**Background**

Laboratories and coating plants pump their chambers with turbomolecular, cryogenic or ion pumps. They must be able to shut the pump off from the chamber while either side is vented or serviced. They need a hand-operated high-vacuum gate valve for ISO100 lines, cranked open and shut by a knob with a handle. We expect to sell 300 a year. It is a premium product: tightness and long service matter more than the last saving in cost.

**Goals**

- Open, it leaves a clear round bore of at least 100 mm.
- Shut, it holds 1 bar from either side, and stays as it was left with no hand on the crank.
- Clockwise shuts. Full travel takes at most 15 turns and 3 N m.
- Users equalise both sides to within 30 mbar before moving it.
- The moving parts and seals can be serviced while the body stays in the line.
- It works in any attitude.

**Constraints**

- Both ports mate with ISO-F100 flanges (ISO 1609) on pipe necks: 165 mm outside, 102 mm bore for the centring ring, eight M8 bolts on a 145 mm circle, straddling the centre lines.
- At most 70 mm between port faces, 200 mm wide, and 450 mm from port axis to handle tip.
- At most 13 kg, so that one person can fit it.
- Pressure from 1e-9 mbar to 1 bar. Helium leakage under 2e-9 mbar l/s, also while it is being cranked.
- The body is baked at 150 °C; the hand end is left unheated and stays below 60 °C.
- No zinc, brass, paint or ordinary grease on the vacuum side.
- The maker is a vacuum-equipment machine shop. The volume pays for jigs and fixtures, but not for casting dies or moulds. One fitter assembles each valve at a bench.

**Design reasoning**

## What the valve has to withstand

The seal must lie outside the 102 mm bore, so I put it on a 108 mm circle. One bar on that circle is 0.1 × π/4 × 108² ≈ 916 N. Squeezing the O-ring takes about 2 N/mm over 339 mm, or 680 N (an estimate, to be tested). The gate's supports therefore carry about 1,600 N. At 30 mbar the air load is only 27 N.

## Getting the gate out of a 102 mm bore

**1. A plate that slides aside.** The brief asks for a gate valve, and the sizes bear it out. A butterfly is shorter, but a disc 12 mm thick would stay across the bore and block about 15% of it. A hinged flap needs more than its own 115 mm of depth, and we have 70 mm. The sliding gate travels 109.6 mm and clears the bore's edge by 1.1 mm.

**2. A lever between stem and carriage.** A stem that pushed the carriage directly would need 114 mm of stroke. The bellows here is 58.5 mm long for 30 mm of stroke, so that one would be about 220 mm long. It would end about 440 mm from the port axis, before any nut or knob. It would also take 38 turns at 3 mm lead. Instead, a 101 mm lever is pushed 26 mm from its pivot, and 30 mm of stem moves the carriage 113.8 mm. This is why the actuator stands 34 mm off centre.

**3. Lever and lower link lock in line.** They come into line as the gate seats and pass it by about 1°, so a load on the gate cannot drive them back. In every other position the thread holds: its helix is 4.4°, against a friction angle of nearly 9° at a friction of 0.15.

## Pressing the seal without rubbing it

**4. Four short links lift the gate.** Sliding the O-ring along the wall would drag it over the bore's edge. Balls on ramps would lift it squarely, but 400 N on a 10 mm ball gives over 3,000 MPa of contact stress, which dents soft stainless steel. I use four 12 mm bronze links on pins. Two carriage bars meet the end of the case and hold the gate over the port. The carriage runs on 4.2 mm, the links stand up from 34° to 12° off square, and the gate rises 1.75 mm.

**5. The links push on the wheels' axles.** Each back wheel takes 400 N straight into the opposite wall, where the port flange backs it. The wheels run 55.4 to 61.4 mm off centre, clear of the bore, so their track is unbroken.

**6. Springs fold the gate.** Each is compressed 8 mm at about 3.6 N/mm, or about 29 N. Through the folded links the pair pulls the gate back with 58 / tan 33.6° ≈ 87 N, against 27 N of air and some 6 N of gate weight.

**7. Squeeze is set on a thread.** The 3 mm cord sits in a dovetail 2.15 mm deep, with a 2.6 mm mouth that keeps it in. The locked gate stands 0.05 mm off the wall. Stretched into its groove, the cord is about 2.96 mm thick, so the squeeze is (2.96 − 2.2) / 2.96, or about 26%. Half a turn of the lower link's M6 thread moves the gate about 0.1 mm.

## A flat case that air cannot close on the wheels

**8. Plate and strip, brazed.** A cavity 136 × 29 mm and over 250 mm deep cannot sensibly be milled through its own mouth, and casting tools are ruled out. Two 4 mm walls and a bent 3 mm rim are stitched outside and vacuum-brazed, which fills the laps. Taken as an endless clamped strip 136 mm wide, a wall sees 0.1 × 136² / (2 × 4²) = 58 MPa and bends 0.08 mm. The 3 mm rim does give a little, but even hinged at its edges a wall would see only 87 MPa and move 0.09 mm where the wheels run. The front wheels have 0.25 mm of play, so both walls can bend without gripping the carriage.

**9. The depth adds up to 61 mm.** Inside are 1 mm behind the strongback, 14 mm to the gate, 12.2 mm of gate and 1.8 mm of gap, 29 mm in all. Two 4 mm walls and two 12 mm port flanges complete it.

**10. The works leave through one end.** The bonnet carries actuator, lever and carriage. Twelve M6 screws hold it, and two unevenly placed dowels let it in one way only. Its O-ring is squeezed 23%.

## Motion through the vacuum wall

**11. A welded bellows.** A sliding O-ring on the stem would carry air in with each stroke. With vacuum inside a mean diameter of 36 mm, air pushes the stem in with about 100 N.

**12. A left-hand Tr14 × 3 stem in a bronze nut.** The linkage keeps the stem from turning, so a clockwise knob drives it inward, in ten turns. Two 51106 thrust bearings hold the nut both ways.

**13. Materials.** Vacuum parts are mostly 304, with 316L at the bellows. Most sliding joints pair CuAl10 with steel, because stainless steel tends to seize on itself without grease. The carriage bars and the gate's pins are hardened steel instead. That alone does not rule out seizing, as the bars slide on axles of their own alloy: they must pass a cycle test before release, or be made of bronze. Wheels, axles and bars are 17-4PH. Block and knob, both in air, are anodised 6061-T6.

**14. A long, thin neck keeps heat from the hand.** The housing is 304, and its neck is 57 mm long with a 1.5 mm wall. Length over section comes to 0.285 per mm in neck and cone, and to 0.53 in the stem. Between a bonnet at 150 °C and a hand end at 60 °C they pass 90 × 0.016 × (1 / 0.285 + 1 / 0.53) ≈ 8 W. The 0.032 m² beyond the neck sheds 0.032 × 8 × 35 ≈ 9 W in a 25 °C room, at an estimated 8 W/m²K; what the neck itself sheds comes on top. In aluminium, neck and cone alone would pass about 53 W, and the knob could burn a hand.

## Making 300 a year

- **Walls, lever, lugs, bars:** laser-cut plate; fitting holes and slots are machined afterwards.
- **Rim:** bent from flat bar and ground to 29 mm, as its height sets the squeeze.
- **Body:** port faces ground, and seat and track lapped, after joining.
- **Body flange, bonnet, strongback, stem link, gate links:** milled; pockets have round corners.
- **Gate, stem, lower link, wheels, pins, nut, bellows ends, housing, block, knob:** turned, then milled or drilled where needed. The dovetail is undercut on the lathe.
- **Bellows:** stamped diaphragms welded at their edges; the end pieces have 0.4 mm lips to match.
- **Bought:** 606 stainless bearings with vacuum grease, thrust bearings, FKM O-rings, clips, dowels, screws, PTFE guide ring, revolving handle.

## Order at the bench

1. Stitch and braze walls, rim and port flanges; weld on posts and body flange; finish the faces and press in the dowels.
2. Weld the boss to the bonnet; pin lever, stem link and stem.
3. Fit bellows and circlip, then the housing with its two short screws.
4. Add block with nut and bearings, stem stop, knob and handle.
5. Build the carriage: corner and front wheels, lower link, bars with springs, gate, back wheels, then the axles that hold bars, gate and back wheels.
6. Pin the lower link to the lever, slide the works into the body and tighten the bonnet, with the housing's two long screws last.
7. Cycle and leak-test. To reset the squeeze, draw out the works, take out the lower link's pin and turn its thread.

## Check against the brief

- **Clear bore, 100 mm:** met, 102 mm.
- **Ports:** met: 165 mm outside, 102 mm bore, eight M8 on 145 mm, straddling the centre lines. The M8 threads end on the case wall, so bolts may enter 12 mm at most.
- **Between faces, 70 mm:** met at the ports, 61 mm. Beyond the ports, bonnet and knob stand up to 8 mm proud of each face, so the valve needs pipe necks and cannot lie on a flat chamber wall.
- **Width, 200 mm:** met, 181 mm.
- **Reach, 450 mm:** met, 444 mm. Service needs about 160 mm more to draw out the works.
- **Mass, 13 kg:** to be weighed; about 12.4 kg as drawn.
- **Turns, 15; clockwise shuts:** met, 10 turns.
- **Torque, 3 N m:** to be tested. Locking thrust on the carriage is about 1,600 × tan 11.7° plus 90 N of springs, or 420 N. Even if all of it came as the bars touch, the stem would need 0.84 kN, or about 1.2 N m.
- **1 bar either way:** to be tested, for strength and tightness. The case walls see 58 to 87 MPa; the axles and pins behind the gate are not worked out here, and must be before release. Play and load may lower the squeeze to about 22%.
- **Stays as left:** met by the lock in line and the thread's angle; to be confirmed under vibration.
- **Opening at 30 mbar:** met by calculation, 87 N against 33 N; sticking of the seal is to be tested.
- **Service in the line:** met. The works bring out all moving parts and seals; their carriage, 135.3 mm wide and 28.75 mm high, passes the 136 × 29 mm mouth.
- **Any attitude:** to be tested. The O-ring clears the wall by 1.0 mm with the seat up, but an estimated 0.6 mm with it down.
- **Pressure range and leakage:** to be tested on each valve.
- **Bake-out:** to be tested; the neck and the hand end must both stay outside the heating jacket. With the neck jacketed, the cone alone would let in about 38 W, and the knob could burn a hand. With both outside, 8 W comes in against 9 W shed at 60 °C in a 25 °C room. On an estimated heat transfer that is too close to show that the hand end stays below 60 °C. A warmer room or hot air rising from the jacket would eat into that margin, so the knob's temperature must be measured in a bake-out before release, and the neck's wall thinned if it is too hot.
- **Forbidden materials:** met; the brass lock nut is on the air side.
- **Long service:** not shown. The bellows' fatigue life over its 30 mm stroke must be worked out, and the wear of links and seals found by cycling.
- **Cost:** not costed. Twelve wheels and the lapped seat are the price of a seal that does not rub.

design.py (build123d, millimetres) builds the pieces and their assembly, and ends with product, the parts list, where each made piece names the folder of its shop programs. Its other words: bodies: what moves as one, the first standing still; joins: how the copies of a body hold; joints: a tree, each at 0 in the pose drawn; stops: copies that meet at the end of a range; loops: pins that close a linkage; couples: gears, screws, belts and cables; followers: pushed along until they touch; springs: their two ends; order: each copy with the way it comes from, and how far; show: about six seconds of the product at work; stands: false if it is held, hung or bolted down; mounted: what a wall, door or bench holds; yearly: how many are made in a year; spec: the ratings, loads, sizes and flows of such a product; tolerances: datums, sizes and fits that matter, by piece. Part 1 of 2:

FILE: design.py
"""Manual high-vacuum gate valve, ISO-F100, drawn open.

The knob turns a nut that feeds a bellows-sealed stem. The stem swings a lever, whose lower link rolls the carriage over
the port. There the carriage bars meet the end of the case, and four short links stand up and press the gate on its seat.
"""
from math import acos, asin, cos, degrees, hypot, radians, sin, sqrt, tan

from build123d import *


# Ports: ISO-F100 (ISO 1609)
PORT_D, PORT_T, BORE, PORT_CIRCLE, PORT_HOLES, PORT_THREAD = 165, 12, 102, 145, 8, 8
PORT_START = 180 / PORT_HOLES  # the holes straddle the centre lines
SEAT_EDGE = 0.5
POST_D = 9.5

# Case
CASE_W, CASE_T, CASE_END, CASE_MOUTH = 145, 37, -68, 195
WALL_T, RIM_T, RIM_R, LEDGE = 4, 3, 4, 1.5
INNER_W, INNER_T, INNER_END = CASE_W - 2 * (LEDGE + RIM_T), CASE_T - 2 * WALL_T, CASE_END + LEDGE + RIM_T

# Body flange and bonnet
PLATE_W, PLATE_H, PLATE_T, PLATE_R = 181, 76, 10, 6
MOUTH_R, MOUTH_EDGE = 3, 1  # a lead-in for the wheels
BONNET_IN, BONNET_OUT = CASE_MOUTH + PLATE_T, CASE_MOUTH + 2 * PLATE_T
SCREW_PITCH, SCREW_ROW, SCREW_END = 34, 32, 84
BONNET_SCREWS = [(n * SCREW_PITCH, s * SCREW_ROW) for n in (-2, -1, 0, 2) for s in (1, -1)] + [(-SCREW_END, 0), (SCREW_END, 0)]
DOWELS = [(-SCREW_END, 15), (SCREW_END, -20)]  # unevenly placed, so that the works go in one way only
SWITCH_HOLES, SWITCH_DEEP = [(-67, 6), (-67, -6)], 7  # M4, blind
FOOT_HOLE_DEEP = 8  # blind, as they lie inside the seal
SEAL_W, SEAL_H, SEAL_R, SEAL_CORD, SEAL_GROOVE, SEAL_DEEP = 150, 47, 8, 3, 4, 2.3
SNIFF_L, SNIFF_W, SNIFF_AT, SNIFF_DEEP = 29, 8, 6, 0.5  # leak-test groove, open to the seal's groove
STEM_Y, STEM_HOLE = SCREW_PITCH, 28
BASE_RING, BASE_CORD, BASE_GROOVE, BASE_DEEP = 39, 2.5, 3.4, 1.9

# Carriage; heights are from the strongback's back
BACK_L, BACK_W, BACK_T, BACK_R = 121, 131, 16, 5
WHEEL_D, WHEEL_T, WHEEL_GAP, WHEEL_SLOT, WHEEL_EDGE = 19, 6, 8.2, 24.5, 0.3
BEARING_D, BEARING_T, RACE_D, SHIELD_D, WASHER_D, WASHER_T = 17, 6, 8.9, 14.5, 12, 1  # bearing 606 beside a shim DIN 988
WHEEL_BORE = BEARING_D - 0.02  # the middle of P7: only this fit holds the wheel
PIN, REAM = 6, 0.03  # pin holes are reamed this much over to run, under to grip
RUN, TIGHT = PIN + REAM, PIN - REAM
AXLE_D = PIN - 0.01  # g6: slides through the bearing and the strongback's H7 holes
LUG_W, LUG_T, LUG_Z, LUG_SIDE, LUG_R = 21, 3, 6, 7, 5
TENON_D, RIVET_D = 5, 6.6  # a wheel stud's end is riveted flush into its lug
AXLE_X, AXLE_Z, AXLE_L, FRONT_X, FRONT_Z = 14, 8.5, 35, 33, 18.25
WHEEL_Y = BACK_W / 2 - LUG_T - WHEEL_GAP / 2
CORNER_X, CORNER_Y, CORNER_Z = 54, (INNER_W - WHEEL_D) / 2 - 0.35, 8
FORK_X, FORK_Y, FORK_R = 40, 48, 3.2  # the corner wheels' forks
FLOOR, PAD_Z, BAND_W, NICHE_Y, NICHE_R = 13.8, 14, 82, 50, 3.5  # the recess that the gate folds into
DRIVE_X, EYE_X, EYE_Y, KNEE_X, KNEE_Y, KNEE_Z = 52, 43, (-18, 14), 54, (-33, -10), 6  # room for the lower link
HEAD_D, HEAD_T, JOURNAL_D, POST_L, POST_Z, VENT_D = 9, 1.5, 7, 12, 3, 2
SIDES = (1, -1)
CORNERS = [(a, b) for a in SIDES for b in SIDES]

# Gate, with heights from its pad
GATE_D, GATE_T, PAD_L, PAD_W, PAD_T, GATE_PIN, GATE_PIN_Z = 115, 12.2, 40, 101, 7.2, 5, 4.5
GATE_SEAL, GATE_CORD, GATE_MOUTH, GATE_DEEP, GATE_FLANK, GATE_HEEL, GATE_LIP = 108, 3, 2.6, 2.15, 30, 0.5, 0.1  # a dovetail keeps the O-ring
GATE_VENT, GATE_VENT_AT, GATE_VENT_DEEP = 1.5, 1.9, 2  # notches through its lips let the air out from under the ring
LINK_L, LINK_W, LINK_T, LINK_Y, LINK_SLOT, LINK_X, LINK_FLOOR = 12, 9, 5, 44, 5.4, (-27, 22), 3
POCKET_Z = GATE_PIN_Z + LINK_W / 2 + 0.06  # the links' milled heads back up the pins
RISE = PAD_Z + GATE_PIN_Z - AXLE_Z
FOLD = sqrt(LINK_L**2 - RISE**2)  # how far the folded gate leads the strongback
LIFT = 1.75
FOLD_ANGLE, LOCK_ANGLE = degrees(acos(RISE / LINK_L)), degrees(acos((RISE + LIFT) / LINK_L))
SHUT_X = LINK_L * sin(radians(LOCK_ANGLE))  # the strongback's place when locked
OVERRUN = FOLD - SHUT_X  # its travel after the bars have stopped
BAR_TRAVEL = OVERRUN + 1.5  # with room to set the squeeze on the lower link
LINK_SWING = FOLD_ANGLE - degrees(asin((FOLD - BAR_TRAVEL) / LINK_L))

# Carriage bars and their springs, placed on the strongback
BAR_Y, BAR_T, NOSE_Z, NOSE_H = 33, 5, 14.5, 6
BAR_Z, BAR_TOP, DOG_TOP, BAR_X, TAIL_X, GUIDE_L, GUIDE_H = 3, 15.5, 22.5, -24, 22, 20, 5
BAR_SLOT, TRENCH_X, TRENCH_Z, DOG_POCKET, DOG_L = PIN + 0.1, -38, 2.5, 30, 2 * AXLE_X - GATE_PIN - 0.06
SPRING_D, SPRING_WIRE, SPRING_COILS, SPRING_FREE, SPRING_L, SPRING_Z = 10, 1.3, 11, 37, 29, 9
NEST_X, NEST_END, NEST_W, NEST_R = 20, TAIL_X + SPRING_L, 15.5, 2.7

# Linkage
PIVOT_X, PIVOT_Y, BOSS_W, BOSS_L, BOSS_FLOOR, BOSS_VENT = 194, 58, 15, 18, 3, 5
LEVER_L, LEVER_T, FORK, LEVER_R, TIP_R = 101, 6, 6.4, 7, 6  # the forks take the lever's plate as rolled
CRANK_U, CRANK_V = PIVOT_Y - STEM_Y, BONNET_IN - PIVOT_X  # the stem link's pin on the lever
STEM_LINK_L, STEM_LINK_W, STEM_LINK_T, STEM_LINK_WEB, STROKE = 20, 12, 16, (7.6, 11.4), 30
LOWER_L = hypot(PIVOT_X - SHUT_X - DRIVE_X, PIVOT_Y) - LEVER_L  # set on its thread; the gate is home as lever and link pass their straight line
KNEE = (PIVOT_X, PIVOT_Y - LEVER_L)
OPEN_X = PIVOT_X - sqrt(LOWER_L**2 - KNEE[1] ** 2) - DRIVE_X
ROD_D, CLEVIS_L, CLEVIS_SLOT, EYE_EDGE, EYE_L, EYE_GAP, ROD_THREAD = 13, 28, 18, 2.5, 31, 6.2, 6
E_GROOVE_D, E_CLIP_D, E_CLIP_T, E_GROOVE_W = 5, 11, 0.7, 0.75  # clip DIN 6799
KNEE_GROOVE, AXLE_GROOVE, CORNER_GROOVE = ROD_D + 0.2, AXLE_L - BACK_W / 2 + WHEEL_Y + WHEEL_T / 2, CORNER_Z + WHEEL_T / 2

# Actuator; heights are from the bonnet's outer face
HOUSING_D, FOOT_T, NECK_D, CONE_FROM, CONE_TO, BLEND_R, HOUSING_L = 76, 9, 50.5, 66, 102, 20, 150.5  # a long, thin neck keeps heat from the hand
FOOT_HOLE = 7
FOOT_CIRCLE, BLOCK_TOP, KNOB_D, KNOB_Z, KNOB_TOP, KNOB_EDGE = 2 * SCREW_ROW, 160, 77, 162, 178.5, 0.8
KNURL_TEETH, KNURL_DEEP = 240, 0.25
SET_Z, SET_MOUTH, SET_ANGLE, HANDLE_AT = 170.5, 9.5, 125, 28
HANDLE_L, HANDLE_ROOT, HANDLE_D, HANDLE_GAP, HEX_AF, HEX_L = 50.5, 11.5, 16, 0.3, 13, 6.5
HANDLE_THREAD, HANDLE_STUD, SPINDLE_D, SPINDLE_L = 8, 16, 7, 38
HOUSING_BORE, REGISTER_D, REGISTER_Z, BLOCK_CIRCLE, BLOCK_HOLE_DEEP = 47.5, 56, 131, 65, 14
BASE_D, BASE_T, LIP, BELLOWS_D, BELLOWS_BORE, CAP_Z, CAP_T = 52, 4, 2, 46, 26, 64.5, 10
BELLOWS_L, LIP_ROOT, LIP_T = CAP_Z - BASE_T - LIP, BELLOWS_D - 4, 0.4  # thin lips take the bellows' welds
STEM_Z = PIVOT_X + CRANK_V + STEM_LINK_L - BONNET_OUT  # the stem's pin
STEM_D, TONGUE, STEM_SEAT, STEM_TOP, STEM_HOLE_DEEP = 20, (-6.5, 8), 16, 165.5, 13
CAP_D, CAP_BORE, CAP_EDGE, BORE_EDGE = HOUSING_BORE - 0.8, STEM_SEAT + 0.06, 0.8, 0.5
GUIDE_RING_D, GUIDE_RING_L, GUIDE_RING_T, GUIDE_RING_Z = HOUSING_BORE - 0.1, 4, 1.55, CAP_Z + 4  # guide ring ISO 10766
GUIDE_RING_ROOT = GUIDE_RING_D - 2 * GUIDE_RING_T
STEM_RING, STEM_CORD, STEM_GROOVE, CLIP_D, CLIP_T = 13, 2, 2.7, 15.2, 1
SCREW_D, LEAD, RELIEF_D, RELIEF_L = 14, 3, 10.4, 6  # Tr14 x 3 left hand
STOP_D, STOP_HOLE, STOP_T = 16, 6.6, 4
THRUST_BORE, THRUST_OD, THRUST_H, THRUST_HB, THRUST_R, THRUST_BALL, THRUST_N = 30, 47, 11, 32, 0.6, 6.35, 17  # bearing 51106
THRUST_SEAT, WEB_BORE, SHANK_D = THRUST_OD + 0.5, THRUST_BORE + 0.1, THRUST_BORE - 0.04
NUT_Z, COLLAR_D, WEB_Z, WEB_TOP, SPIGOT_Z = 115.5, 40, 137.5, 147.5, 133.5
HUB_D, HUB_Z, HUB_TOP, HUB_FLAT, NUT_BORE = 28, 165, 176, 13, 17
LOCK_AF, LOCK_Z, LOCK_T, LOCK_PITCH, KNOB_RECESS = 38, WEB_TOP + THRUST_H, 6, 1.5, 45
COUNTERBORE_D, COUNTERBORE_DEEP = 8, 4.5

MID = KNOB_D / 2  # height of the middle plane
BACK_Z = MID - INNER_T / 2 + WHEEL_D / 2 - AXLE_Z
EYE_FLOOR = MID - BACK_Z - EYE_GAP / 2
LINK_ROOM = [(EYE_X, *EYE_Y, EYE_FLOOR), (KNEE_X, *KNEE_Y, KNEE_Z)]
ON_FLOOR = (Align.CENTER, Align.CENTER, Align.MIN)
HANGING = (Align.CENTER, Align.CENTER, Align.MAX)


def outline(corners):
    """A flat face through (x, y) or (x, y, radius) corners."""
    with BuildSketch(mode=Mode.PRIVATE) as sketch:
        Polygon(*[c[:2] for c in corners], align=None)
        for x, y, radius in (c for c in corners if len(c) == 3):
            fillet(sketch.vertices().sort_by_distance((x, y, 0))[0], radius)
    return sketch.sketch


def turned(corners):
    """A solid of revolution about z through (radius, z) or (radius, z, blend) corners."""
    section = outline(corners)
    with BuildPart(mode=Mode.PRIVATE) as body:
        with BuildSketch(Plane.XZ):
            add(section)
        revolve(axis=Axis.Z)
    return body.part


def ring(outside, bore, length):
    with BuildPart() as piece:
        Cylinder(outside / 2, length, align=ON_FLOOR)
        Hole(bore / 2)
    return piece.part


def vee(depth):
    """One groove of a straight knurl."""
    return outline([(-depth, 0), (depth, -2 * depth), (depth, 2 * depth)])


def around(diameter, count, start=0):
    """Places on a bolt circle."""
    return [(diameter / 2 * cos(radians(start + k * 360 / count)), diameter / 2 * sin(radians(start + k * 360 / count))) for k in range(count)]


FOOT_SCREWS = [(STEM_Y + s * FOOT_CIRCLE / 2, 0) for s in SIDES]
THROUGH_SCREWS = [(STEM_Y, s * FOOT_CIRCLE / 2) for s in SIDES]  # hold the housing and the bonnet
BONNET_HOLES = BONNET_SCREWS + THROUGH_SCREWS
BLOCK_SCREWS = around(BLOCK_CIRCLE, 4, 45)


# Body

def make_case_wall(stock=0):
    """Vacuum side on z = 0. Round the port it is the gate's seat in one wall, and the wheels' track in the other."""
    with BuildPart() as wall:
        with BuildSketch() as plan:
            with Locations((CASE_END, 0)):
                Rectangle(CASE_MOUTH - CASE_END, CASE_W, align=(Align.MIN, Align.CENTER))
            fillet(plan.vertices().group_by(Axis.X)[0], RIM_R + RIM_T + LEDGE)
            Circle(BORE / 2 - stock, mode=Mode.SUBTRACT)
        extrude(amount=WALL_T)
        if not stock:
            chamfer(wall.faces().sort_by(Axis.Z)[0].inner_wires().edges(), SEAT_EDGE)
    return wall.part


def make_case_rim():
    with BuildPart() as rim:
        with BuildSketch():
            for grow, mode in ((RIM_T, Mode.ADD), (0, Mode.SUBTRACT)):
                end, side, radius = INNER_END - grow, INNER_W / 2 + grow, RIM_R + grow
                add(outline([(end, side, radius), (end, -side, radius), (CASE_MOUTH, -side), (CASE_MOUTH, side)]), mode=mode)
        extrude(amount=INNER_T)
    return rim.part


def make_port_flange():
    """ISO-F100 face on top."""
    with BuildPart() as flange:
        Cylinder(PORT_D / 2, PORT_T, align=ON_FLOOR)
        Hole(BORE / 2)
        chamfer(flange.edges().group_by(Axis.Z)[-1], 0.3)
        with Locations((0, 0, PORT_T)), PolarLocations(PORT_CIRCLE / 2, PORT_HOLES, PORT_START):
            CounterSinkHole(PORT_THREAD / 2, PORT_THREAD / 2 + 0.3, counter_sink_angle=90)
    return flange.part


def make_post():
    with BuildPart() as post:
        Cylinder(POST_D / 2, CASE_T, align=ON_FLOOR)
    return post.part


def make_body_flange():
    with BuildPart() as flange:
        with BuildSketch():
            RectangleRounded(PLATE_W, PLATE_H, PLATE_R)
            RectangleRounded(INNER_W, INNER_T, MOUTH_R, mode=Mode.SUBTRACT)
        extrude(amount=PLATE_T)
        chamfer(flange.faces().sort_by(Axis.Z)[-1].inner_wires().edges(), MOUTH_EDGE)
        with Locations(*BONNET_HOLES):
            Hole(3)  # M6
        with Locations(*DOWELS):
            Hole(TIGHT / 2)
    return flange.part


def seal_path(grow=0):
    return RectangleRounded(SEAL_W + 2 * grow, SEAL_H + 2 * grow, SEAL_R + grow, mode=Mode.PRIVATE)


def make_bonnet():
    """Vacuum side on z = 0."""
    with BuildPart() as bonnet:
        with BuildSketch():
            RectangleRounded(PLATE_W, PLATE_H, PLATE_R)
            with Locations((STEM_Y, 0)):
                Circle(STEM_HOLE / 2, mode=Mode.SUBTRACT)
        extrude(amount=PLATE_T)
        with BuildSketch():
            add(seal_path(SEAL_GROOVE / 2))
            add(seal_path(-SEAL_GROOVE / 2), mode=Mode.SUBTRACT)
        extrude(amount=SEAL_DEEP, mode=Mode.SUBTRACT)
        with BuildSketch():
            with Locations((-PLATE_W / 2, SNIFF_AT)):
                RectangleRounded(SNIFF_L, SNIFF_W, 2)
        extrude(amount=SNIFF_DEEP, mode=Mode.SUBTRACT)
        top = Plane.XY.offset(PLATE_T)
        with BuildSketch(top):
            with Locations((STEM_Y, 0)):
                Circle((BASE_RING + BASE_CORD + BASE_GROOVE) / 2)
                Circle((BASE_RING + BASE_CORD - BASE_GROOVE) / 2, mode=Mode.SUBTRACT)
        extrude(amount=-BASE_DEEP, mode=Mode.SUBTRACT)
        with Locations(top):
            with Locations(*BONNET_HOLES):
                Hole(3.3)
            with Locations(*DOWELS):
                CounterSinkHole(PIN / 2 + 0.05, PIN / 2 + 0.6, counter_sink_angle=90)
            with Locations(*FOOT_SCREWS):
                Hole(3, FOOT_HOLE_DEEP)  # M6
            with Locations(*SWITCH_HOLES):
                Hole(2, SWITCH_DEEP)
    return bonnet.part


# Linkage

def make_pivot_boss():
    with BuildPart() as boss:
        Box(BOSS_W, BOSS_W, BOSS_L, align=ON_FLOOR)
        with Locations((0, 0, BOSS_FLOOR)):
            Box(BOSS_W, FORK, BOSS_L, align=ON_FLOOR, mode=Mode.SUBTRACT)
        Hole(BOSS_VENT / 2)  # vents the lap under its foot
        with Locations(Location((0, 0, CRANK_V), (90, 0, 0))):
            Hole(RUN / 2)
    return boss.part


def make_pivot_pin():
    return make_dowel(PIN, BOSS_W)


LEVER_HOLES = [(0, 0, TIGHT), (CRANK_U, CRANK_V, TIGHT), (LEVER_L, 0, RUN)]


def make_lever():
    """The hump reaches into the bonnet's hole; the hollow near the tip clears the folded lower link."""
    r, tip, hump = LEVER_R, LEVER_L + TIP_R, CRANK_V + LEVER_R
    with BuildPart() as lever:
        with BuildSketch():
            add(outline([(-r, -r, 6.5), (66, -r, 20), (78, -1, 10), (88, -1, 10), (97, -TIP_R, 6), (tip, -TIP_R, 6), (tip, 9, 8),
                         (CRANK_U + r, 9, 2), (CRANK_U + r, hump, 6.5), (CRANK_U - r, hump, 6.5), (CRANK_U - r, r, 2), (-r, r, 6.5)]))
            for u, v, hole in LEVER_HOLES:
                with Locations((u, v)):
                    Circle(hole / 2, mode=Mode.SUBTRACT)
        extrude(amount=LEVER_T)
    return lever.part


def link(length, width, thickness, holes):
    with BuildPart() as piece:
        with BuildSketch():
            SlotCenterPoint((length / 2, 0), (length, 0), width)
            for x, hole in zip((0, length), holes):
                with Locations((x, 0)):
                    Circle(hole / 2, mode=Mode.SUBTRACT)
        extrude(amount=thickness)
    return piece.part


def make_stem_link():
    """Forked at both ends. Its cheeks are the pins' bearings, and lie far apart, as they keep the stem from turning."""
    with BuildPart() as piece:
        add(link(STEM_LINK_L, STEM_LINK_W, STEM_LINK_T, (RUN, RUN)))
        for x, side in zip(STEM_LINK_WEB, (Align.MAX, Align.MIN)):
            with Locations((x, 0, STEM_LINK_T / 2)):
                Box(STEM_LINK_L, STEM_LINK_L, FORK, align=(side, Align.CENTER, Align.CENTER), mode=Mode.SUBTRACT)
    return piece.part


def make_link_clevis():
    with BuildPart() as clevis:
        with Locations((0, 0, -ROD_D / 2)):
            Cylinder(ROD_D / 2, CLEVIS_L + ROD_D / 2, align=ON_FLOOR)
        chamfer(clevis.edges().filter_by(GeomType.CIRCLE), 0.5)
        with BuildSketch(Plane.YZ):
            SlotOverall(2 * CLEVIS_SLOT, FORK, rotation=90)
        extrude(amount=ROD_D, both=True, mode=Mode.SUBTRACT)
        with Locations((0, 0, CLEVIS_L)):
            Hole(ROD_THREAD / 2, CLEVIS_L - CLEVIS_SLOT + FORK / 2)  # M6, open to the slot
        with Locations(Rot(90, 0, 0)):
            Hole(RUN / 2)
    return clevis.part


EYE = [(0, EYE_L), (ROD_THREAD / 2 - 0.7, EYE_L), (ROD_THREAD / 2, EYE_L - 0.7), (ROD_THREAD / 2, ROD_D / 2), (ROD_D / 2 - EYE_EDGE, ROD_D / 2),
       (ROD_D / 2, ROD_D / 2 - EYE_EDGE), (ROD_D / 2, EYE_EDGE - ROD_D / 2), (ROD_D / 2 - EYE_EDGE, -ROD_D / 2), (0, -ROD_D / 2)]


def make_link_eye():
    with BuildPart() as eye:
        add(turned(EYE))
        Box(ROD_D, LEVER_T, 2 * EYE_L, mode=Mode.INTERSECT)
        with Locations(Rot(90, 0, 0)):
            Hole((JOURNAL_D + REAM) / 2)
    return eye.part


# Carriage

def make_strongback():
    front = Plane.XY.offset(BACK_T)
    with BuildPart() as back:
        with BuildSketch():
            RectangleRounded(BACK_L, BACK_W, BACK_R)
            with GridLocations(2 * AXLE_X, 2 * WHEEL_Y, 2, 2):
                SlotOverall(WHEEL_SLOT, WHEEL_GAP, mode=Mode.SUBTRACT)
        extrude(amount=BACK_T)
        with BuildSketch(front):  # recess for the gate
            Rectangle(BACK_L, BAND_W)
            Rectangle(2 * FRONT_X + LUG_W, 2 * WHEEL_Y - WHEEL_GAP)
        extrude(amount=FLOOR - BACK_T, mode=Mode.SUBTRACT)
        with BuildSketch(front):  # niches for the lugs and their wheels
            with GridLocations(2 * FRONT_X, BACK_W, 2, 2):
                RectangleRounded(LUG_W, BACK_W - 2 * NICHE_Y, NICHE_R)
        extrude(amount=LUG_Z - BACK_T, mode=Mode.SUBTRACT)
        with BuildSketch(front):  # slots for the gate links
            with Locations(*[(sum(LINK_X) / 2, s * LINK_Y) for s in SIDES]):
                SlotOverall(LINK_X[1] - LINK_X[0], LINK_SLOT)
        extrude(amount=LINK_FLOOR - BACK_T, mode=Mode.SUBTRACT)
        with BuildSketch(front):  # trenches for the carriage bars, nests for their springs
            with Locations(*[((TRENCH_X + NEST_END) / 2, s * BAR_Y) for s in SIDES]):
                SlotOverall(NEST_END - TRENCH_X, LINK_SLOT)
            with Locations(*[((NEST_X + NEST_END) / 2, s * BAR_Y) for s in SIDES]):
                RectangleRounded(NEST_END - NEST_X, NEST_W, NEST_R)
        extrude(amount=TRENCH_Z - BACK_T, mode=Mode.SUBTRACT)
        for x, y0, y1, z in LINK_ROOM:  # room for the lower link
            with BuildSketch(front):
                add(outline([(x, y0, NICHE_R), (BACK_L + x, y0), (BACK_L + x, y1), (x, y1, NICHE_R)]))
            extrude(amount=z - BACK_T, mode=Mode.SUBTRACT)
        for s in SIDES:
            with BuildSketch(Plane.XZ.offset(s * FORK_Y)):
                with Locations((BACK_L / 2, CORNER_Z), (-BACK_L / 2, CORNER_Z)):
                    RectangleRounded(BACK_L - 2 * FORK_X, WHEEL_GAP, FORK_R)
            extrude(amount=s * BACK_W, mode=Mode.SUBTRACT)
            with Locations(*[Location((a * AXLE_X, s * BACK_W / 2, AXLE_Z), (-90 * s, 0, 0)) for a in SIDES]):
                CounterSinkHole(PIN / 2, PIN / 2 + 0.3, BACK_W / 2 - BAR_Y, 90)
        with Locations(Rot(180, 0, 0)), GridLocations(2 * CORNER_X, 2 * CORNER_Y, 2, 2):
            CounterSinkHole(PIN / 2, PIN / 2 + 0.3, counter_sink_angle=90)
        with Locations((DRIVE_X, 0, BACK_T)):
            Hole(TIGHT / 2, BACK_T - POST_Z)
    return back.part


def make_wheel_lug():
    half, height = LUG_W / 2 - 0.25, FRONT_Z - LUG_Z
    with BuildPart() as lug:
        with BuildSketch():
            add(outline([(-half, 0), (half, 0), (half, LUG_SIDE), (half - 2, LUG_SIDE + 1), (3, height + LUG_R, LUG_R),
                         (-3, height + LUG_R, LUG_R), (2 - half, LUG_SIDE + 1), (-half, LUG_SIDE)]))
        extrude(amount=LUG_T)
        with Locations((0, height, LUG_T)):
            CounterSinkHole(TENON_D / 2, RIVET_D / 2, counter_sink_angle=90)
    return lug.part


def make_wheel():
    with BuildPart() as wheel:
        Cylinder(WHEEL_D / 2, WHEEL_T)
        chamfer(wheel.edges().filter_by(GeomType.CIRCLE), WHEEL_EDGE)
        with Locations((0, 0, WHEEL_T / 2)):
            CounterSinkHole(WHEEL_BORE / 2, WHEEL_BORE / 2 + WHEEL_EDGE, counter_sink_angle=90)
    return wheel.part


def stud(d, *end):
    """Section of a headed pin, from its tip to its head, which bears on z = 0."""
    return [(0, end[0][1]), *end, (d / 2, 0), (HEAD_D / 2, 0), (HEAD_D / 2, -HEAD_T), (0, -HEAD_T)]


def tip(d, z):
    return (d / 2 - 0.3, z), (d / 2, z - 0.6)


STUD_SHOULDER, FLARE = (BEARING_T + WHEEL_GAP) / 2, (RIVET_D - TENON_D) / 2
STUD_L, TENON = STUD_SHOULDER + LUG_T, [(TENON_D / 2 - 0.01, STUD_SHOULDER), (AXLE_D / 2, STUD_SHOULDER)]
WHEEL_STUD = stud(AXLE_D, (RIVET_D / 2, STUD_L), (TENON[0][0], STUD_L - FLARE - 0.01), *TENON)
LINK_POST = stud(JOURNAL_D, *tip(PIN, POST_L), (PIN / 2, EYE_GAP), (JOURNAL_D / 2, EYE_GAP))  # the shoulder sets the eye's end play
KNEE_PIN = stud(PIN, *tip(PIN, ROD_D + 3))


def grooved(pin, z):
    """A pin with a groove for a clip."""
    with BuildPart() as piece:
        add(pin)
        with Locations((0, 0, z)):
            add(ring(HEAD_D, E_GROOVE_D, E_GROOVE_W), mode=Mode.SUBTRACT)
    return piece.part


def make_wheel_stud():
    with BuildPart() as pin:
        add(turned(WHEEL_STUD))
    return pin.part


def make_link_post():
    with BuildPart() as pin:
        add(turned(LINK_POST))
        Hole(VENT_D / 2)  # vents the blind hole
    return pin.part


def make_knee_pin():
    """Comes out, so that the lower link can be set."""
    return grooved(turned(KNEE_PIN), KNEE_GROOVE)


def make_axle():
    """Kept by a clip beside its wheel; with that off it slides out, and frees gate, bar and spring."""
    return grooved(make_dowel(AXLE_D, AXLE_L), AXLE_GROOVE)


def make_corner_pin():
    return grooved(make_dowel(AXLE_D, BACK_T), CORNER_GROOVE)


GATE_SLOTS = [(BAR_Y, DOG_POCKET), (LINK_Y, PAD_L)]  # place, and length of the pocket under it
GATE_FLOOR = GATE_MOUTH + 2 * (GATE_DEEP - GATE_HEEL) * tan(radians(GATE_FLANK))
FLANK = [(GATE_MOUTH / 2, GATE_T), (GATE_FLOOR / 2, GATE_T - GATE_DEEP + GATE_HEEL), (GATE_FLOOR / 2, GATE_T - GATE_DEEP)]
DOVETAIL = [(GATE_SEAL / 2 + s * r, z) for s in SIDES for r, z in FLANK[::s]]
GATE_VENTS = [at for s in SIDES for at in around(GATE_SEAL + 2 * s * GATE_VENT_AT, 2, 45 * s)]


def make_gate():
    with BuildPart() as gate:
        with Locations((0, 0, PAD_T)):
            Cylinder(GATE_D / 2, GATE_T - PAD_T, align=ON_FLOOR)
        add(turned(DOVETAIL), mode=Mode.SUBTRACT)
        fillet(gate.edges().group_by(Axis.Z)[-1].sort_by(SortBy.RADIUS)[:2], GATE_LIP)
        with Locations((0, 0, GATE_T)), Locations(*GATE_VENTS):
            Hole(GATE_VENT / 2, GATE_VENT_DEEP)
        with BuildSketch():
            Rectangle(PAD_L, PAD_W)
            for y, _ in GATE_SLOTS:
                with GridLocations(0, 2 * y, 1, 2):
                    Rectangle(PAD_L, LINK_SLOT, mode=Mode.SUBTRACT)
        extrude(amount=PAD_T)
        with BuildSketch():
            for y, length in GATE_SLOTS:
                with GridLocations(0, 2 * y, 1, 2):
                    SlotOverall(length, LINK_SLOT)
        extrude(amount=POCKET_Z, mode=Mode.SUBTRACT)
        with Locations(*[Location((a * AXLE_X, b * PAD_W / 2, GATE_PIN_Z), (-90 * b, 0, 0)) for a, b in CORNERS]):
            Hole((GATE_PIN + REAM) / 2, PAD_W / 2 - BAR_Y)
    return gate.part


def make_gate_link():
    return link(LINK_L, LINK_W, LINK_T, (RUN, GATE_PIN - REAM))


BAR_SLOTS = [(a * AXLE_X - BAR_TRAVEL / 2, AXLE_Z) for a in SIDES]


def make_carriage_bar(stock=0):
    """Slides on two axles. Its nose stops it at the end of the case, its dog stands between two gate pins, its tail carries a spring."""
    nose, dog, top = INNER_END - FOLD, DOG_L / 2 + stock, NOSE_Z + NOSE_H
    with BuildPart() as bar:
        with BuildSketch():
            add(outline([(nose, NOSE_Z, 2.5), (BAR_X - 10, NOSE_Z, 2), (BAR_X, BAR_Z, 2), (TAIL_X, BAR_Z), (TAIL_X, SPRING_Z - GUIDE_H / 2),
                         (TAIL_X + GUIDE_L, SPRING_Z - GUIDE_H / 2, 1), (TAIL_X + GUIDE_L, SPRING_Z + GUIDE_H / 2, 1), (TAIL_X, SPRING_Z + GUIDE_H / 2),
                         (TAIL_X, BAR_TOP), (dog - FOLD, BAR_TOP), (dog - FOLD, DOG_TOP), (-dog - FOLD, DOG_TOP), (-dog - FOLD, BAR_TOP),
                         (BAR_X - 4, BAR_TOP, 2), (BAR_X - 9, top, 2), (nose, top, 2.5)]))
            with Locations(*BAR_SLOTS):
                SlotCenterToCenter(BAR_TRAVEL, BAR_SLOT, mode=Mode.SUBTRACT)
        extrude(amount=BAR_T)
    return bar.part


def make_gate_spring():
    return ring(SPRING_D, SPRING_D - 2 * SPRING_WIRE, SPRING_L)


# Actuator: these pieces are drawn at their heights above the bonnet

STEM_GROOVES = [(STEM_RING, CAP_Z + (CAP_T - STEM_GROOVE) / 2, STEM_GROOVE), (CLIP_D, CAP_Z + CAP_T, CLIP_T + 0.1), (RELIEF_D, NUT_Z, RELIEF_L)]
STEM = [(0, STEM_TOP), (SCREW_D / 2 - 1.5, STEM_TOP), (SCREW_D / 2, STEM_TOP - 1.5), (SCREW_D / 2, NUT_Z), (STEM_SEAT / 2 - 0.4, NUT_Z),
        (STEM_SEAT / 2, NUT_Z - 1), (STEM_SEAT / 2, CAP_Z), (STEM_D / 2, CAP_Z), (STEM_D / 2, STEM_Z + TONGUE[0]), (0, STEM_Z + TONGUE[0])]


def make_stem():
    with BuildPart() as stem:
        add(turned(STEM))
        for floor, z, width in STEM_GROOVES:
            add(turned([(floor / 2, z), (STEM_D, z), (STEM_D, z + width), (floor / 2, z + width)]), mode=Mode.SUBTRACT)
        with Locations(*[(0, s * (STEM_D + LEVER_T) / 2, STEM_Z + TONGUE[1]) for s in SIDES]):
            Box(STEM_D, STEM_D, STEM_D, align=HANGING, mode=Mode.SUBTRACT)
        with Locations(Location((0, 0, STEM_Z), (90, 0, 0))):
            Hole(TIGHT / 2)
        with Locations((0, 0, STEM_TOP)):
            Hole(3, STEM_HOLE_DEEP)  # M6
    return stem.part


def make_stem_stop():
    return ring(STOP_D, STOP_HOLE, STOP_T)


def make_bellows():
    return ring(BELLOWS_D, BELLOWS_BORE, BELLOWS_L)


def make_bellows_base():
    with BuildPart() as base:
        Cylinder(BASE_D / 2, BASE_T, align=ON_FLOOR)
        Cylinder(LIP_ROOT / 2, BASE_T + LIP, align=ON_FLOOR)
        with Locations((0, 0, BASE_T + LIP)):
            Cylinder(BELLOWS_D / 2, LIP_T, align=HANGING)
        Hole(BELLOWS_BORE / 2)
    return base.part


def make_bellows_cap():
    """The ring in its rim guides the stem in the housing."""
    with BuildPart() as cap:
        with Locations((0, 0, CAP_Z + CAP_T)):
            Cylinder(CAP_D / 2, CAP_T - LIP, align=HANGING)
            Cylinder(LIP_ROOT / 2, CAP_T, align=HANGING)
        with Locations((0, 0, CAP_Z)):
            Cylinder(BELLOWS_D / 2, LIP_T, align=ON_FLOOR)
        with Locations((0, 0, GUIDE_RING_Z - 0.1)):
            add(ring(HOUSING_D, GUIDE_RING_ROOT, GUIDE_RING_L + 0.2), mode=Mode.SUBTRACT)
        Hole(CAP_BORE / 2, 2 * HOUSING_L)
        chamfer(cap.edges().group_by(Axis.Z)[0].sort_by(SortBy.RADIUS)[0], CAP_EDGE)  # lead-in for the O-ring
    return cap.part


BOTTLE = [(HOUSING_D / 2, HOUSING_L), (HOUSING_D / 2, CONE_TO, BLEND_R), (NECK_D / 2, CONE_FROM, BLEND_R),
          (NECK_D / 2, FOOT_T, 0.4), (HOUSING_D / 2, FOOT_T), (HOUSING_D / 2, 0)]  # the root's blend clears the screw heads


def make_housing():
    with BuildPart() as housing:
        add(turned([(0, HOUSING_L), *BOTTLE, (0, 0)]))
        chamfer([e for e in housing.edges().filter_by(GeomType.CIRCLE) if e.radius == HOUSING_D / 2 and e.center().Z in (0, FOOT_T, HOUSING_L)], 0.3)
        Hole(HOUSING_BORE / 2, HOUSING_L)
        Cylinder(BASE_D / 2 + 0.1, BASE_T, align=ON_FLOOR, mode=Mode.SUBTRACT)  # clamps the bellows base
        chamfer([e for e in housing.edges().filter_by(GeomType.CIRCLE) if e.radius == HOUSING_BORE / 2 and e.center().Z < FOOT_T], BORE_EDGE)
        with Locations((0, 0, HOUSING_L)):
            Hole(REGISTER_D / 2, HOUSING_L - REGISTER_Z)
            with Locations(*BLOCK_SCREWS):
                Hole(2, BLOCK_HOLE_DEEP)  # M4
        with PolarLocations(FOOT_CIRCLE / 2, 4):
            Cylinder(FOOT_HOLE / 2, FOOT_T, align=ON_FLOOR, mode=Mode.SUBTRACT)
    return housing.part


def make_bearing_block():
    with BuildPart() as block:
        with Locations((0, 0, BLOCK_TOP)):
            Cylinder(HOUSING_D / 2, BLOCK_TOP - HOUSING_L, align=HANGING)
            chamfer(block.edges().filter_by(GeomType.CIRCLE), 0.3)
            Cylinder(REGISTER_D / 2 - 0.05, BLOCK_TOP - SPIGOT_Z, align=HANGING)
            CounterBoreHole(WEB_BORE / 2, THRUST_SEAT / 2, BLOCK_TOP - WEB_TOP, BLOCK_TOP)  # the web is the nut's radial bearing
            with Locations(*BLOCK_SCREWS):
                CounterBoreHole(2.25, COUNTERBORE_D / 2, COUNTERBORE_DEEP, BLOCK_TOP - HOUSING_L)
        with Locations((0, 0, WEB_Z)):
            Cylinder(THRUST_SEAT / 2, WEB_Z, align=HANGING, mode=Mode.SUBTRACT)
    return block.part


LEDGE_Z = STEM_TOP - STROKE  # the stem's stop lands here when the valve is locked
COLLAR_Z = WEB_Z - THRUST_H
DRIVE_NUT = [(HUB_D / 2 - 0.5, HUB_TOP), (HUB_D / 2 - 0.02, HUB_TOP - 0.5), (HUB_D / 2 - 0.02, HUB_Z), (THRUST_BORE / 2, HUB_Z - 1),
             (THRUST_BORE / 2, COLLAR_Z), (COLLAR_D / 2, COLLAR_Z), (COLLAR_D / 2, NUT_Z)]
SHANK = [(THRUST_BORE / 2, LOCK_Z - 4), (SHANK_D / 2, LOCK_Z - 5), (SHANK_D / 2, COLLAR_Z + 5), (THRUST_BORE / 2, COLLAR_Z + 4)]  # runs in the web; the bearings slip over it


def make_drive_nut():
    with BuildPart() as nut:
        add(turned([(0, HUB_TOP), *DRIVE_NUT[:4], *SHANK, *DRIVE_NUT[4:], (0, NUT_Z)]))
        with Locations((0, 0, HUB_TOP)):
            CounterBoreHole(SCREW_D / 2, NUT_BORE / 2, HUB_TOP - LEDGE_Z, HUB_TOP)
        with Locations((HUB_FLAT, 0, HUB_Z)):
            Box(HUB_D, HUB_D, HUB_D, align=(Align.MIN, Align.CENTER, Align.MIN), mode=Mode.SUBTRACT)  # flat for the knob's screw
    return nut.part


def make_lock_nut():
    with BuildPart() as nut:
        with BuildSketch():
            RegularPolygon(LOCK_AF / 2, 6, major_radius=False)
            Circle(THRUST_BORE / 2, mode=Mode.SUBTRACT)  # M30 x 1.5
        extrude(amount=LOCK_T)
        with Locations(Location((0, LOCK_AF / 2, LOCK_T / 2), (-90, 0, 0))):
            Hole(1.5, LOCK_AF / 2)  # M3
    return nut.part


def make_knob():
    with BuildPart() as knob:
        with Locations((0, 0, KNOB_Z)):
            Cylinder(KNOB_D / 2, KNOB_TOP - KNOB_Z, align=ON_FLOOR)
        chamfer(knob.edges().filter_by(GeomType.CIRCLE), KNOB_EDGE)
        with BuildSketch(Plane.XY.offset(KNOB_Z)):  # straight knurl
            with PolarLocations(KNOB_D / 2, KNURL_TEETH):
                add(vee(KNURL_DEEP))
        extrude(amount=KNOB_TOP - KNOB_Z, mode=Mode.SUBTRACT)
        with Locations(Location((0, 0, KNOB_Z), (180, 0, 0))):
            CounterBoreHole(HUB_D / 2, KNOB_RECESS / 2, HUB_Z - KNOB_Z, HUB_TOP - KNOB_Z)
        with Locations(Location((KNOB_D / 2, 0, SET_Z), (0, 90, 0))):
            CounterSinkHole(4, SET_MOUTH / 2, KNOB_D / 2, 90)  # M8
        with Locations((-HANDLE_AT, 0, KNOB_TOP)):
            Hole(HANDLE_THREAD / 2)
    return knob.part


# Bought parts

def make_handle_spindle():
    with BuildPart() as spindle:
        Cylinder(SPINDLE_D / 2, SPINDLE_L, align=ON_FLOOR)
        Cylinder(HANDLE_THREAD / 2, HANDLE_STUD, align=HANGING)
        chamfer(spindle.edges().sort_by(Axis.Z)[0], 0.8)
        add(make_nut(SPINDLE_D, HEX_AF, HEX_L))
    return spindle.part


def make_handle():
    """Turns on its spindle."""
    root = HEX_L + HANDLE_GAP
    with BuildPart() as handle:
        add(turned([(0, HANDLE_L), (HANDLE_D / 2 + 0.5, HANDLE_L, HANDLE_D / 2 - 0.2), (HANDLE_ROOT / 2, root), (0, root)]))
        Cylinder(SPINDLE_D / 2 + 0.04, SPINDLE_L + HANDLE_GAP, align=ON_FLOOR, mode=Mode.SUBTRACT)
    return handle.part


def make_cap_screw(d, length):
    head, key = {4: (7, 3), 6: (10, 5)}[d]
    with BuildPart() as screw:
        Cylinder(head / 2, d, align=ON_FLOOR)
        chamfer(screw.edges().sort_by(Axis.Z)[-1], d / 12)
        with BuildSketch():  # knurled head
            with PolarLocations(head / 2, 6 * d):
                add(vee(0.15))
        extrude(amount=d, mode=Mode.SUBTRACT)
        Cylinder(d / 2, length, align=HANGING)
        with BuildSketch(Plane.XY.offset(d)):
            RegularPolygon(key / 2, 6, major_radius=False)
        extrude(amount=-0.55 * d, mode=Mode.SUBTRACT)
    return screw.part


def make_set_screw(d, length):
    with BuildPart() as screw:
        Cylinder(d / 2, length, align=HANGING)
        chamfer(screw.edges().sort_by(Axis.Z)[0], d / 12)
        with BuildSketch():
            RegularPolygon(d / 4, 6, major_radius=False)
        extrude(amount=-d / 2, mode=Mode.SUBTRACT)
    return screw.part


def make_nut(d, flats, height):
    with BuildPart() as nut:
        with BuildSketch():
            RegularPolygon(flats / 2, 6, major_radius=False)
        extrude(amount=height)
        add(turned([(d / 2, 0), (flats / 2, 0), (0.6 * flats, d / 10), (0.6 * flats, height - d / 10), (flats / 2, height), (d / 2, height)]), mode=Mode.INTERSECT)
    return nut.part


def make_dowel(d, length):
    with BuildPart() as dowel:
        Cylinder(d / 2, length, align=ON_FLOOR)
        chamfer(dowel.edges().filter_by(GeomType.CIRCLE), d / 10)
    return dowel.part


def make_pull_dowel(d, length):
    with BuildPart() as dowel:
        add(make_dowel(d, length))
        Hole(1.25, 6)  # M3
    return dowel.part


def make_bearing_outer_ring():
    with BuildPart() as outer:
        Cylinder(BEARING_D / 2, BEARING_T)
        Hole(SHIELD_D / 2)
        Cylinder(SHIELD_D / 2, BEARING_T - 0.8)  # the shields lie below the faces
        Hole(RACE_D / 2 + 0.3)
    return outer.part


def make_e_clip():
    with BuildPart() as clip:
        with BuildSketch():
            Circle(E_CLIP_D / 2)
            Circle(E_GROOVE_D / 2, mode=Mode.SUBTRACT)
            Rectangle(E_CLIP_D, 0.82 * E_GROOVE_D, align=(Align.MIN, Align.CENTER), mode=Mode.SUBTRACT)
        extrude(amount=E_CLIP_T)
    return clip.part


def make_o_ring(bore, cord):
    with BuildPart() as seal:
        Torus((bore + cord) / 2, cord / 2)
    return seal.part


def make_bonnet_o_ring():
    """A round O-ring, stretched 2% over its groove's inner flank."""
    path = seal_path((SEAL_CORD - SEAL_GROOVE) / 2).wire()
    with BuildPart() as seal:
        with BuildSketch(Plane(path @ 0, z_dir=path % 0)):
            Circle(SEAL_CORD / 2)
        sweep(path=path)
    return seal.part


def make_guide_ring():
    with BuildPart() as band:
        add(ring(GUIDE_RING_D, GUIDE_RING_ROOT, GUIDE_RING_L))
        Box(GUIDE_RING_D, 2, GUIDE_RING_L, align=(Align.MIN, Align.CENTER, Align.MIN), mode=Mode.SUBTRACT)  # its joint
    return band.part


def make_circlip():
    with BuildPart() as clip:
        with BuildSketch():
            Circle(CLIP_D / 2 + 2.2)
            with Locations((CLIP_D / 2 + 1, 0)):
                RectangleRounded(5, 10, 1)
            Circle(CLIP_D / 2, mode=Mode.SUBTRACT)
            Rectangle(CLIP_D, 3.3, align=(Align.MIN, Align.CENTER), mode=Mode.SUBTRACT)
        extrude(amount=CLIP_T)
    return clip.part


def thrust_helper(bore, outside):
    with BuildPart() as washer:
        Cylinder(outside / 2, (THRUST_H - 0.55 * THRUST_BALL) / 2, align=(Align.CENTER, Align.CENTER, Align.MIN))
        Cylinder(bore / 2, THRUST_H, mode=Mode.SUBTRACT)
        fillet(washer.edges().filter_by(GeomType.CIRCLE).group_by(Axis.Z)[0], THRUST_R)
        with Locations((0, 0, THRUST_H / 2 + 0.02 * THRUST_BALL - 0.02)):
            Torus((THRUST_BORE + THRUST_OD) / 4, 0.52 * THRUST_BALL, mode=Mode.SUBTRACT)  # the groove that the balls run in
    return washer.part


def make_thrust_housing_washer():
    return thrust_helper(THRUST_HB, THRUST_OD)


def make_thrust_balls():
    with BuildPart() as balls:
        Cylinder((THRUST_BORE + THRUST_OD) / 4 + 0.58 * THRUST_BALL, 0.35 * THRUST_BALL)  # the cage
        Cylinder((THRUST_BORE + THRUST_OD) / 4 - 0.58 * THRUST_BALL, THRUST_H, mode=Mode.SUBTRACT)
        with PolarLocations((THRUST_BORE + THRUST_OD) / 4, THRUST_N):
            Sphere(THRUST_BALL / 2)
    return Pos(0, 0, THRUST_H / 2) * balls.part


def make_thrust_shaft_washer():
    return Location((0, 0, THRUST_H), (180, 0, 0)) * thrust_helper(THRUST_BORE, THRUST_OD - 0.2)


# Places

def facing(x, y=0, z=MID):
    """A frame whose z points along the case toward the knob."""
    return Plane((x, y, z), x_dir=(0, 1, 0), z_dir=(1, 0, 0)).location


def across(x, y, z, side=1):
    """A frame whose z points to that side of the case."""
    return Plane((x, y, z), x_dir=(1, 0, 0), z_dir=(0, side, 0)).location

ACTUATOR = facing(BONNET_OUT, STEM_Y)
CRANK = ACTUATOR * Rot(0, 0, SET_ANGLE)
GATE_X, GATE_Z, DRIVE = OPEN_X - FOLD, BACK_Z + PAD_Z, (OPEN_X + DRIVE_X, 0)
CRANK_PIN, STEM_PIN = (PIVOT_X + CRANK_V, STEM_Y), (BONNET_OUT + STEM_Z, STEM_Y)
LOWER = Plane((*KNEE, MID), x_dir=(KNEE[1], DRIVE[0] - KNEE[0], 0), z_dir=(DRIVE[0] - KNEE[0], -KNEE[1], 0)).location
WHEELS = ([across(OPEN_X + a * AXLE_X, b * WHEEL_Y, BACK_Z + AXLE_Z, b) for a, b in CORNERS]
          + [Pos(OPEN_X + a * CORNER_X, b * CORNER_Y, BACK_Z + CORNER_Z) for a, b in CORNERS]
          + [across(OPEN_X + a * FRONT_X, b * WHEEL_Y, BACK_Z + FRONT_Z, b) for a, b in CORNERS])  # back, corner, front
THRUSTS = [ACTUATOR * Location((0, 0, WEB_Z), (180, 0, 0)), ACTUATOR * Pos(0, 0, WEB_TOP)]
CLIP_TURNS = [-90 * b for _, b in CORNERS] + [90 * (1 + a) for a, _ in CORNERS]  # each clip goes in from the open side
HANDLE = CRANK * Pos(-HANDLE_AT, 0, KNOB_TOP)
SPRINGS = [(OPEN_X + TAIL_X, s * BAR_Y, BACK_Z + SPRING_Z) for s in SIDES]

if __name__ == "__main__":
    wall, flange, post, lug, wheel, wheel_stud = make_case_wall(), make_port_flange(), make_post(), make_wheel_lug(), make_wheel(), make_wheel_stud()
    gate_link, bar, spring, clip = make_gate_link(), make_carriage_bar(), make_gate_spring(), make_e_clip()
    dowel, axle, corner_pin, gate_pin = make_dowel(PIN, 16), make_axle(), make_corner_pin(), make_pull_dowel(GATE_PIN, 20)
    inner, outer, washer = ring(RACE_D, PIN, BEARING_T), make_bearing_outer_ring(), ring(WASHER_D, PIN + 0.1, WASHER_T)
    bonnet_screw, foot_screw, through_screw, block_screw = make_cap_screw(6, 16), make_cap_screw(6, 14), make_cap_screw(6, 25), make_cap_screw(4, 12)
    seat_washer, balls, shaft_washer = make_thrust_housing_washer(), make_thrust_balls(), make_thrust_shaft_washer()
    assembly = Compound(children=[
        *[Location((0, 0, MID), (turn, 0, 0)) * Pos(0, 0, INNER_T / 2) * wall for turn in (0, 180)],  # Case wall
        *[Location((0, 0, MID), (turn, 0, 0)) * Pos(0, 0, CASE_T / 2) * flange for turn in (0, 180)],  # Port flange
        Pos(0, 0, MID - INNER_T / 2) * make_case_rim(),  # Case rim-1
        *[Pos(0, s * (CASE_W + POST_D) / 2, MID - CASE_T / 2) * post for s in SIDES],  # Post
        facing(CASE_MOUTH) * make_body_flange(),  # Body flange-1
        *[facing(CASE_MOUTH) * Pos(*at) * dowel for at in DOWELS],  # Dowel
        facing(BONNET_IN) * make_bonnet(),  # Bonnet-1
        facing(BONNET_IN + SEAL_DEEP - SEAL_CORD / 2) * make_bonnet_o_ring(),  # Bonnet O-ring-1
        *[facing(BONNET_OUT) * Pos(*at) * bonnet_screw for at in BONNET_SCREWS],  # Bonnet screw
        facing(BONNET_IN, PIVOT_Y) * Rot(180, 0, 0) * make_pivot_boss(),  # Pivot boss-1
        Pos(PIVOT_X, PIVOT_Y, MID - BOSS_W / 2) * make_pivot_pin(),  # Pivot pin-1
        Location((PIVOT_X, PIVOT_Y, MID - LEVER_T / 2), (0, 0, -90)) * make_lever(),  # Lever-1
        Pos(*CRANK_PIN, MID - STEM_LINK_T / 2) * make_stem_link(),  # Stem link-1
        *[Pos(*at, MID - STEM_LINK_T / 2) * dowel for at in (CRANK_PIN, STEM_PIN)],  # Link pin
        Location((*KNEE, MID + ROD_D / 2), (180, 0, 0)) * make_knee_pin(),  # Knee pin-1
        Location((*KNEE, MID + ROD_D / 2 - KNEE_GROOVE), (180, 0, 0)) * clip,  # Knee clip-1
        LOWER * make_link_clevis(),  # Link clevis-1
        LOWER * Pos(0, 0, CLEVIS_L) * make_nut(ROD_THREAD, 10, 3.2),  # Jam nut-1
        LOWER * Location((0, 0, LOWER_L), (180, 0, 0)) * make_link_eye(),  # Link eye-1
        Location((*DRIVE, MID + EYE_GAP / 2), (180, 0, 0)) * make_link_post(),  # Link post-1
        Pos(OPEN_X, 0, BACK_Z) * make_strongback(),  # Strongback-1
        *[across(OPEN_X + a * FRONT_X, b * (BACK_W / 2 - LUG_T), BACK_Z + LUG_Z, b) * Rot(0, 0, 90 * (1 + b)) * lug for a, b in CORNERS],  # Wheel lug
        *[at * wheel for at in WHEELS],  # Wheel
        *[at * outer for at in WHEELS],  # Bearing outer ring
        *[at * Pos(0, 0, -BEARING_T / 2) * inner for at in WHEELS],  # Bearing inner ring
        *[at * Pos(0, 0, -BEARING_T / 2 - WASHER_T) * washer for at in WHEELS[:8]],  # Wheel washer
        *[at * Pos(0, 0, BEARING_T / 2) * washer for at in WHEELS[8:]],  # Wheel washer
        *[at * Location((0, 0, BEARING_T / 2), (0, 0, turn)) * clip for at, turn in zip(WHEELS, CLIP_TURNS)],  # Wheel clip
        *[at * Pos(0, 0, BACK_W / 2 - WHEEL_Y - AXLE_L) * axle for at in WHEELS[:4]],  # Axle
        *[at * Pos(0, 0, -CORNER_Z) * corner_pin for at in WHEELS[4:8]],  # Corner pin
        *[at * Pos(0, 0, -BEARING_T / 2) * wheel_stud for at in WHEELS[8:]],  # Wheel stud
        Pos(GATE_X, 0, GATE_Z) * make_gate(),  # Gate-1
        Pos(GATE_X, 0, GATE_Z + GATE_T - GATE_DEEP + GATE_CORD / 2) * make_o_ring(GATE_SEAL - GATE_CORD, GATE_CORD),  # Gate O-ring-1
        *[across(OPEN_X + a * AXLE_X, b * LINK_Y + LINK_T / 2, BACK_Z + AXLE_Z, -1) * Rot(0, 0, 90 + FOLD_ANGLE) * gate_link for a, b in CORNERS],  # Gate link
        *[across(GATE_X + a * AXLE_X, b * PAD_W / 2, GATE_Z + GATE_PIN_Z, -b) * gate_pin for a, b in CORNERS],  # Gate pin
        *[across(OPEN_X, s * BAR_Y + BAR_T / 2, BACK_Z, -1) * bar for s in SIDES],  # Carriage bar
        *[facing(*at) * spring for at in SPRINGS],  # Gate spring
        ACTUATOR * make_stem(),  # Stem-1
        ACTUATOR * Pos(0, 0, CAP_Z + CAP_T / 2) * make_o_ring(STEM_RING, STEM_CORD),  # Stem O-ring-1
        ACTUATOR * Pos(0, 0, BASE_CORD / 2 - BASE_DEEP) * make_o_ring(BASE_RING, BASE_CORD),  # Base O-ring-1
        ACTUATOR * make_bellows_base(),  # Bellows base-1
        ACTUATOR * Pos(0, 0, BASE_T + LIP) * make_bellows(),  # Bellows-1
        ACTUATOR * make_bellows_cap(),  # Bellows cap-1
        ACTUATOR * Pos(0, 0, GUIDE_RING_Z) * make_guide_ring(),  # Guide ring-1
        ACTUATOR * Pos(0, 0, CAP_Z + CAP_T) * make_circlip(),  # Circlip-1
        ACTUATOR * make_housing(),  # Housing-1
        *[facing(BONNET_OUT + FOOT_T) * Pos(*at) * foot_screw for at in FOOT_SCREWS],  # Foot screw
        *[facing(BONNET_OUT + FOOT_T) * Pos(*at) * through_screw for at in THROUGH_SCREWS],  # Through screw
        ACTUATOR * make_bearing_block(),  # Bearing block-1
        *[ACTUATOR * Pos(*at, BLOCK_TOP - COUNTERBORE_DEEP) * block_screw for at in BLOCK_SCREWS],  # Block screw
        *[at * seat_washer for at in THRUSTS],  # Thrust housing washer
        *[at * balls for at in THRUSTS],  # Thrust balls
        *[at * shaft_washer for at in THRUSTS],  # Thrust shaft washer
        CRANK * make_drive_nut(),  # Drive nut-1
        CRANK * Pos(0, 0, LOCK_Z) * make_lock_nut(),  # Lock nut-1
        CRANK * Location((0, THRUST_BORE / 2 + 4, LOCK_Z + LOCK_T / 2), (-90, 0, 0)) * make_set_screw(3, 4),  # Lock screw-1
        ACTUATOR * Pos(0, 0, STEM_TOP) * make_stem_stop(),  # Stem stop-1
        ACTUATOR * Pos(0, 0, STEM_TOP + STOP_T) * make_cap_screw(6, 12),  # Stop screw-1
        CRANK * make_knob(),  # Knob-1
        CRANK * Location((HUB_FLAT + 20, 0, SET_Z), (0, 90, 0)) * make_set_screw(8, 20),  # Knob screw-1
        HANDLE * make_handle_spindle(),  # Handle spindle-1
        HANDLE * make_handle(),  # Handle-1
    ])


def copies(name, count):
    return [f"{name}-{n}" for n in range(1, count + 1)]


def made(name, material="stainless steel 304", finish="stainless", **more):
    return {name: {"folder": name.lower().replace(" ", "_"), "material": material, "finish": finish, **more}}


def bought(name, what, material="stainless steel 304", finish="stainless", **more):
    return {name: {"bought": what, "material": material, "finish": finish, **more}}


def thread(male, d, pitch, start, end, x=0):
    return {"male": male, "d": d, "pitch": pitch, "from": [x, 0, start], "to": [x, 0, end]}


def hinge(name, on, at, axis, **more):
    return {"name": name, "type": "hinge", "on": on, "moves": name, "at": at, "axis": axis, **more}
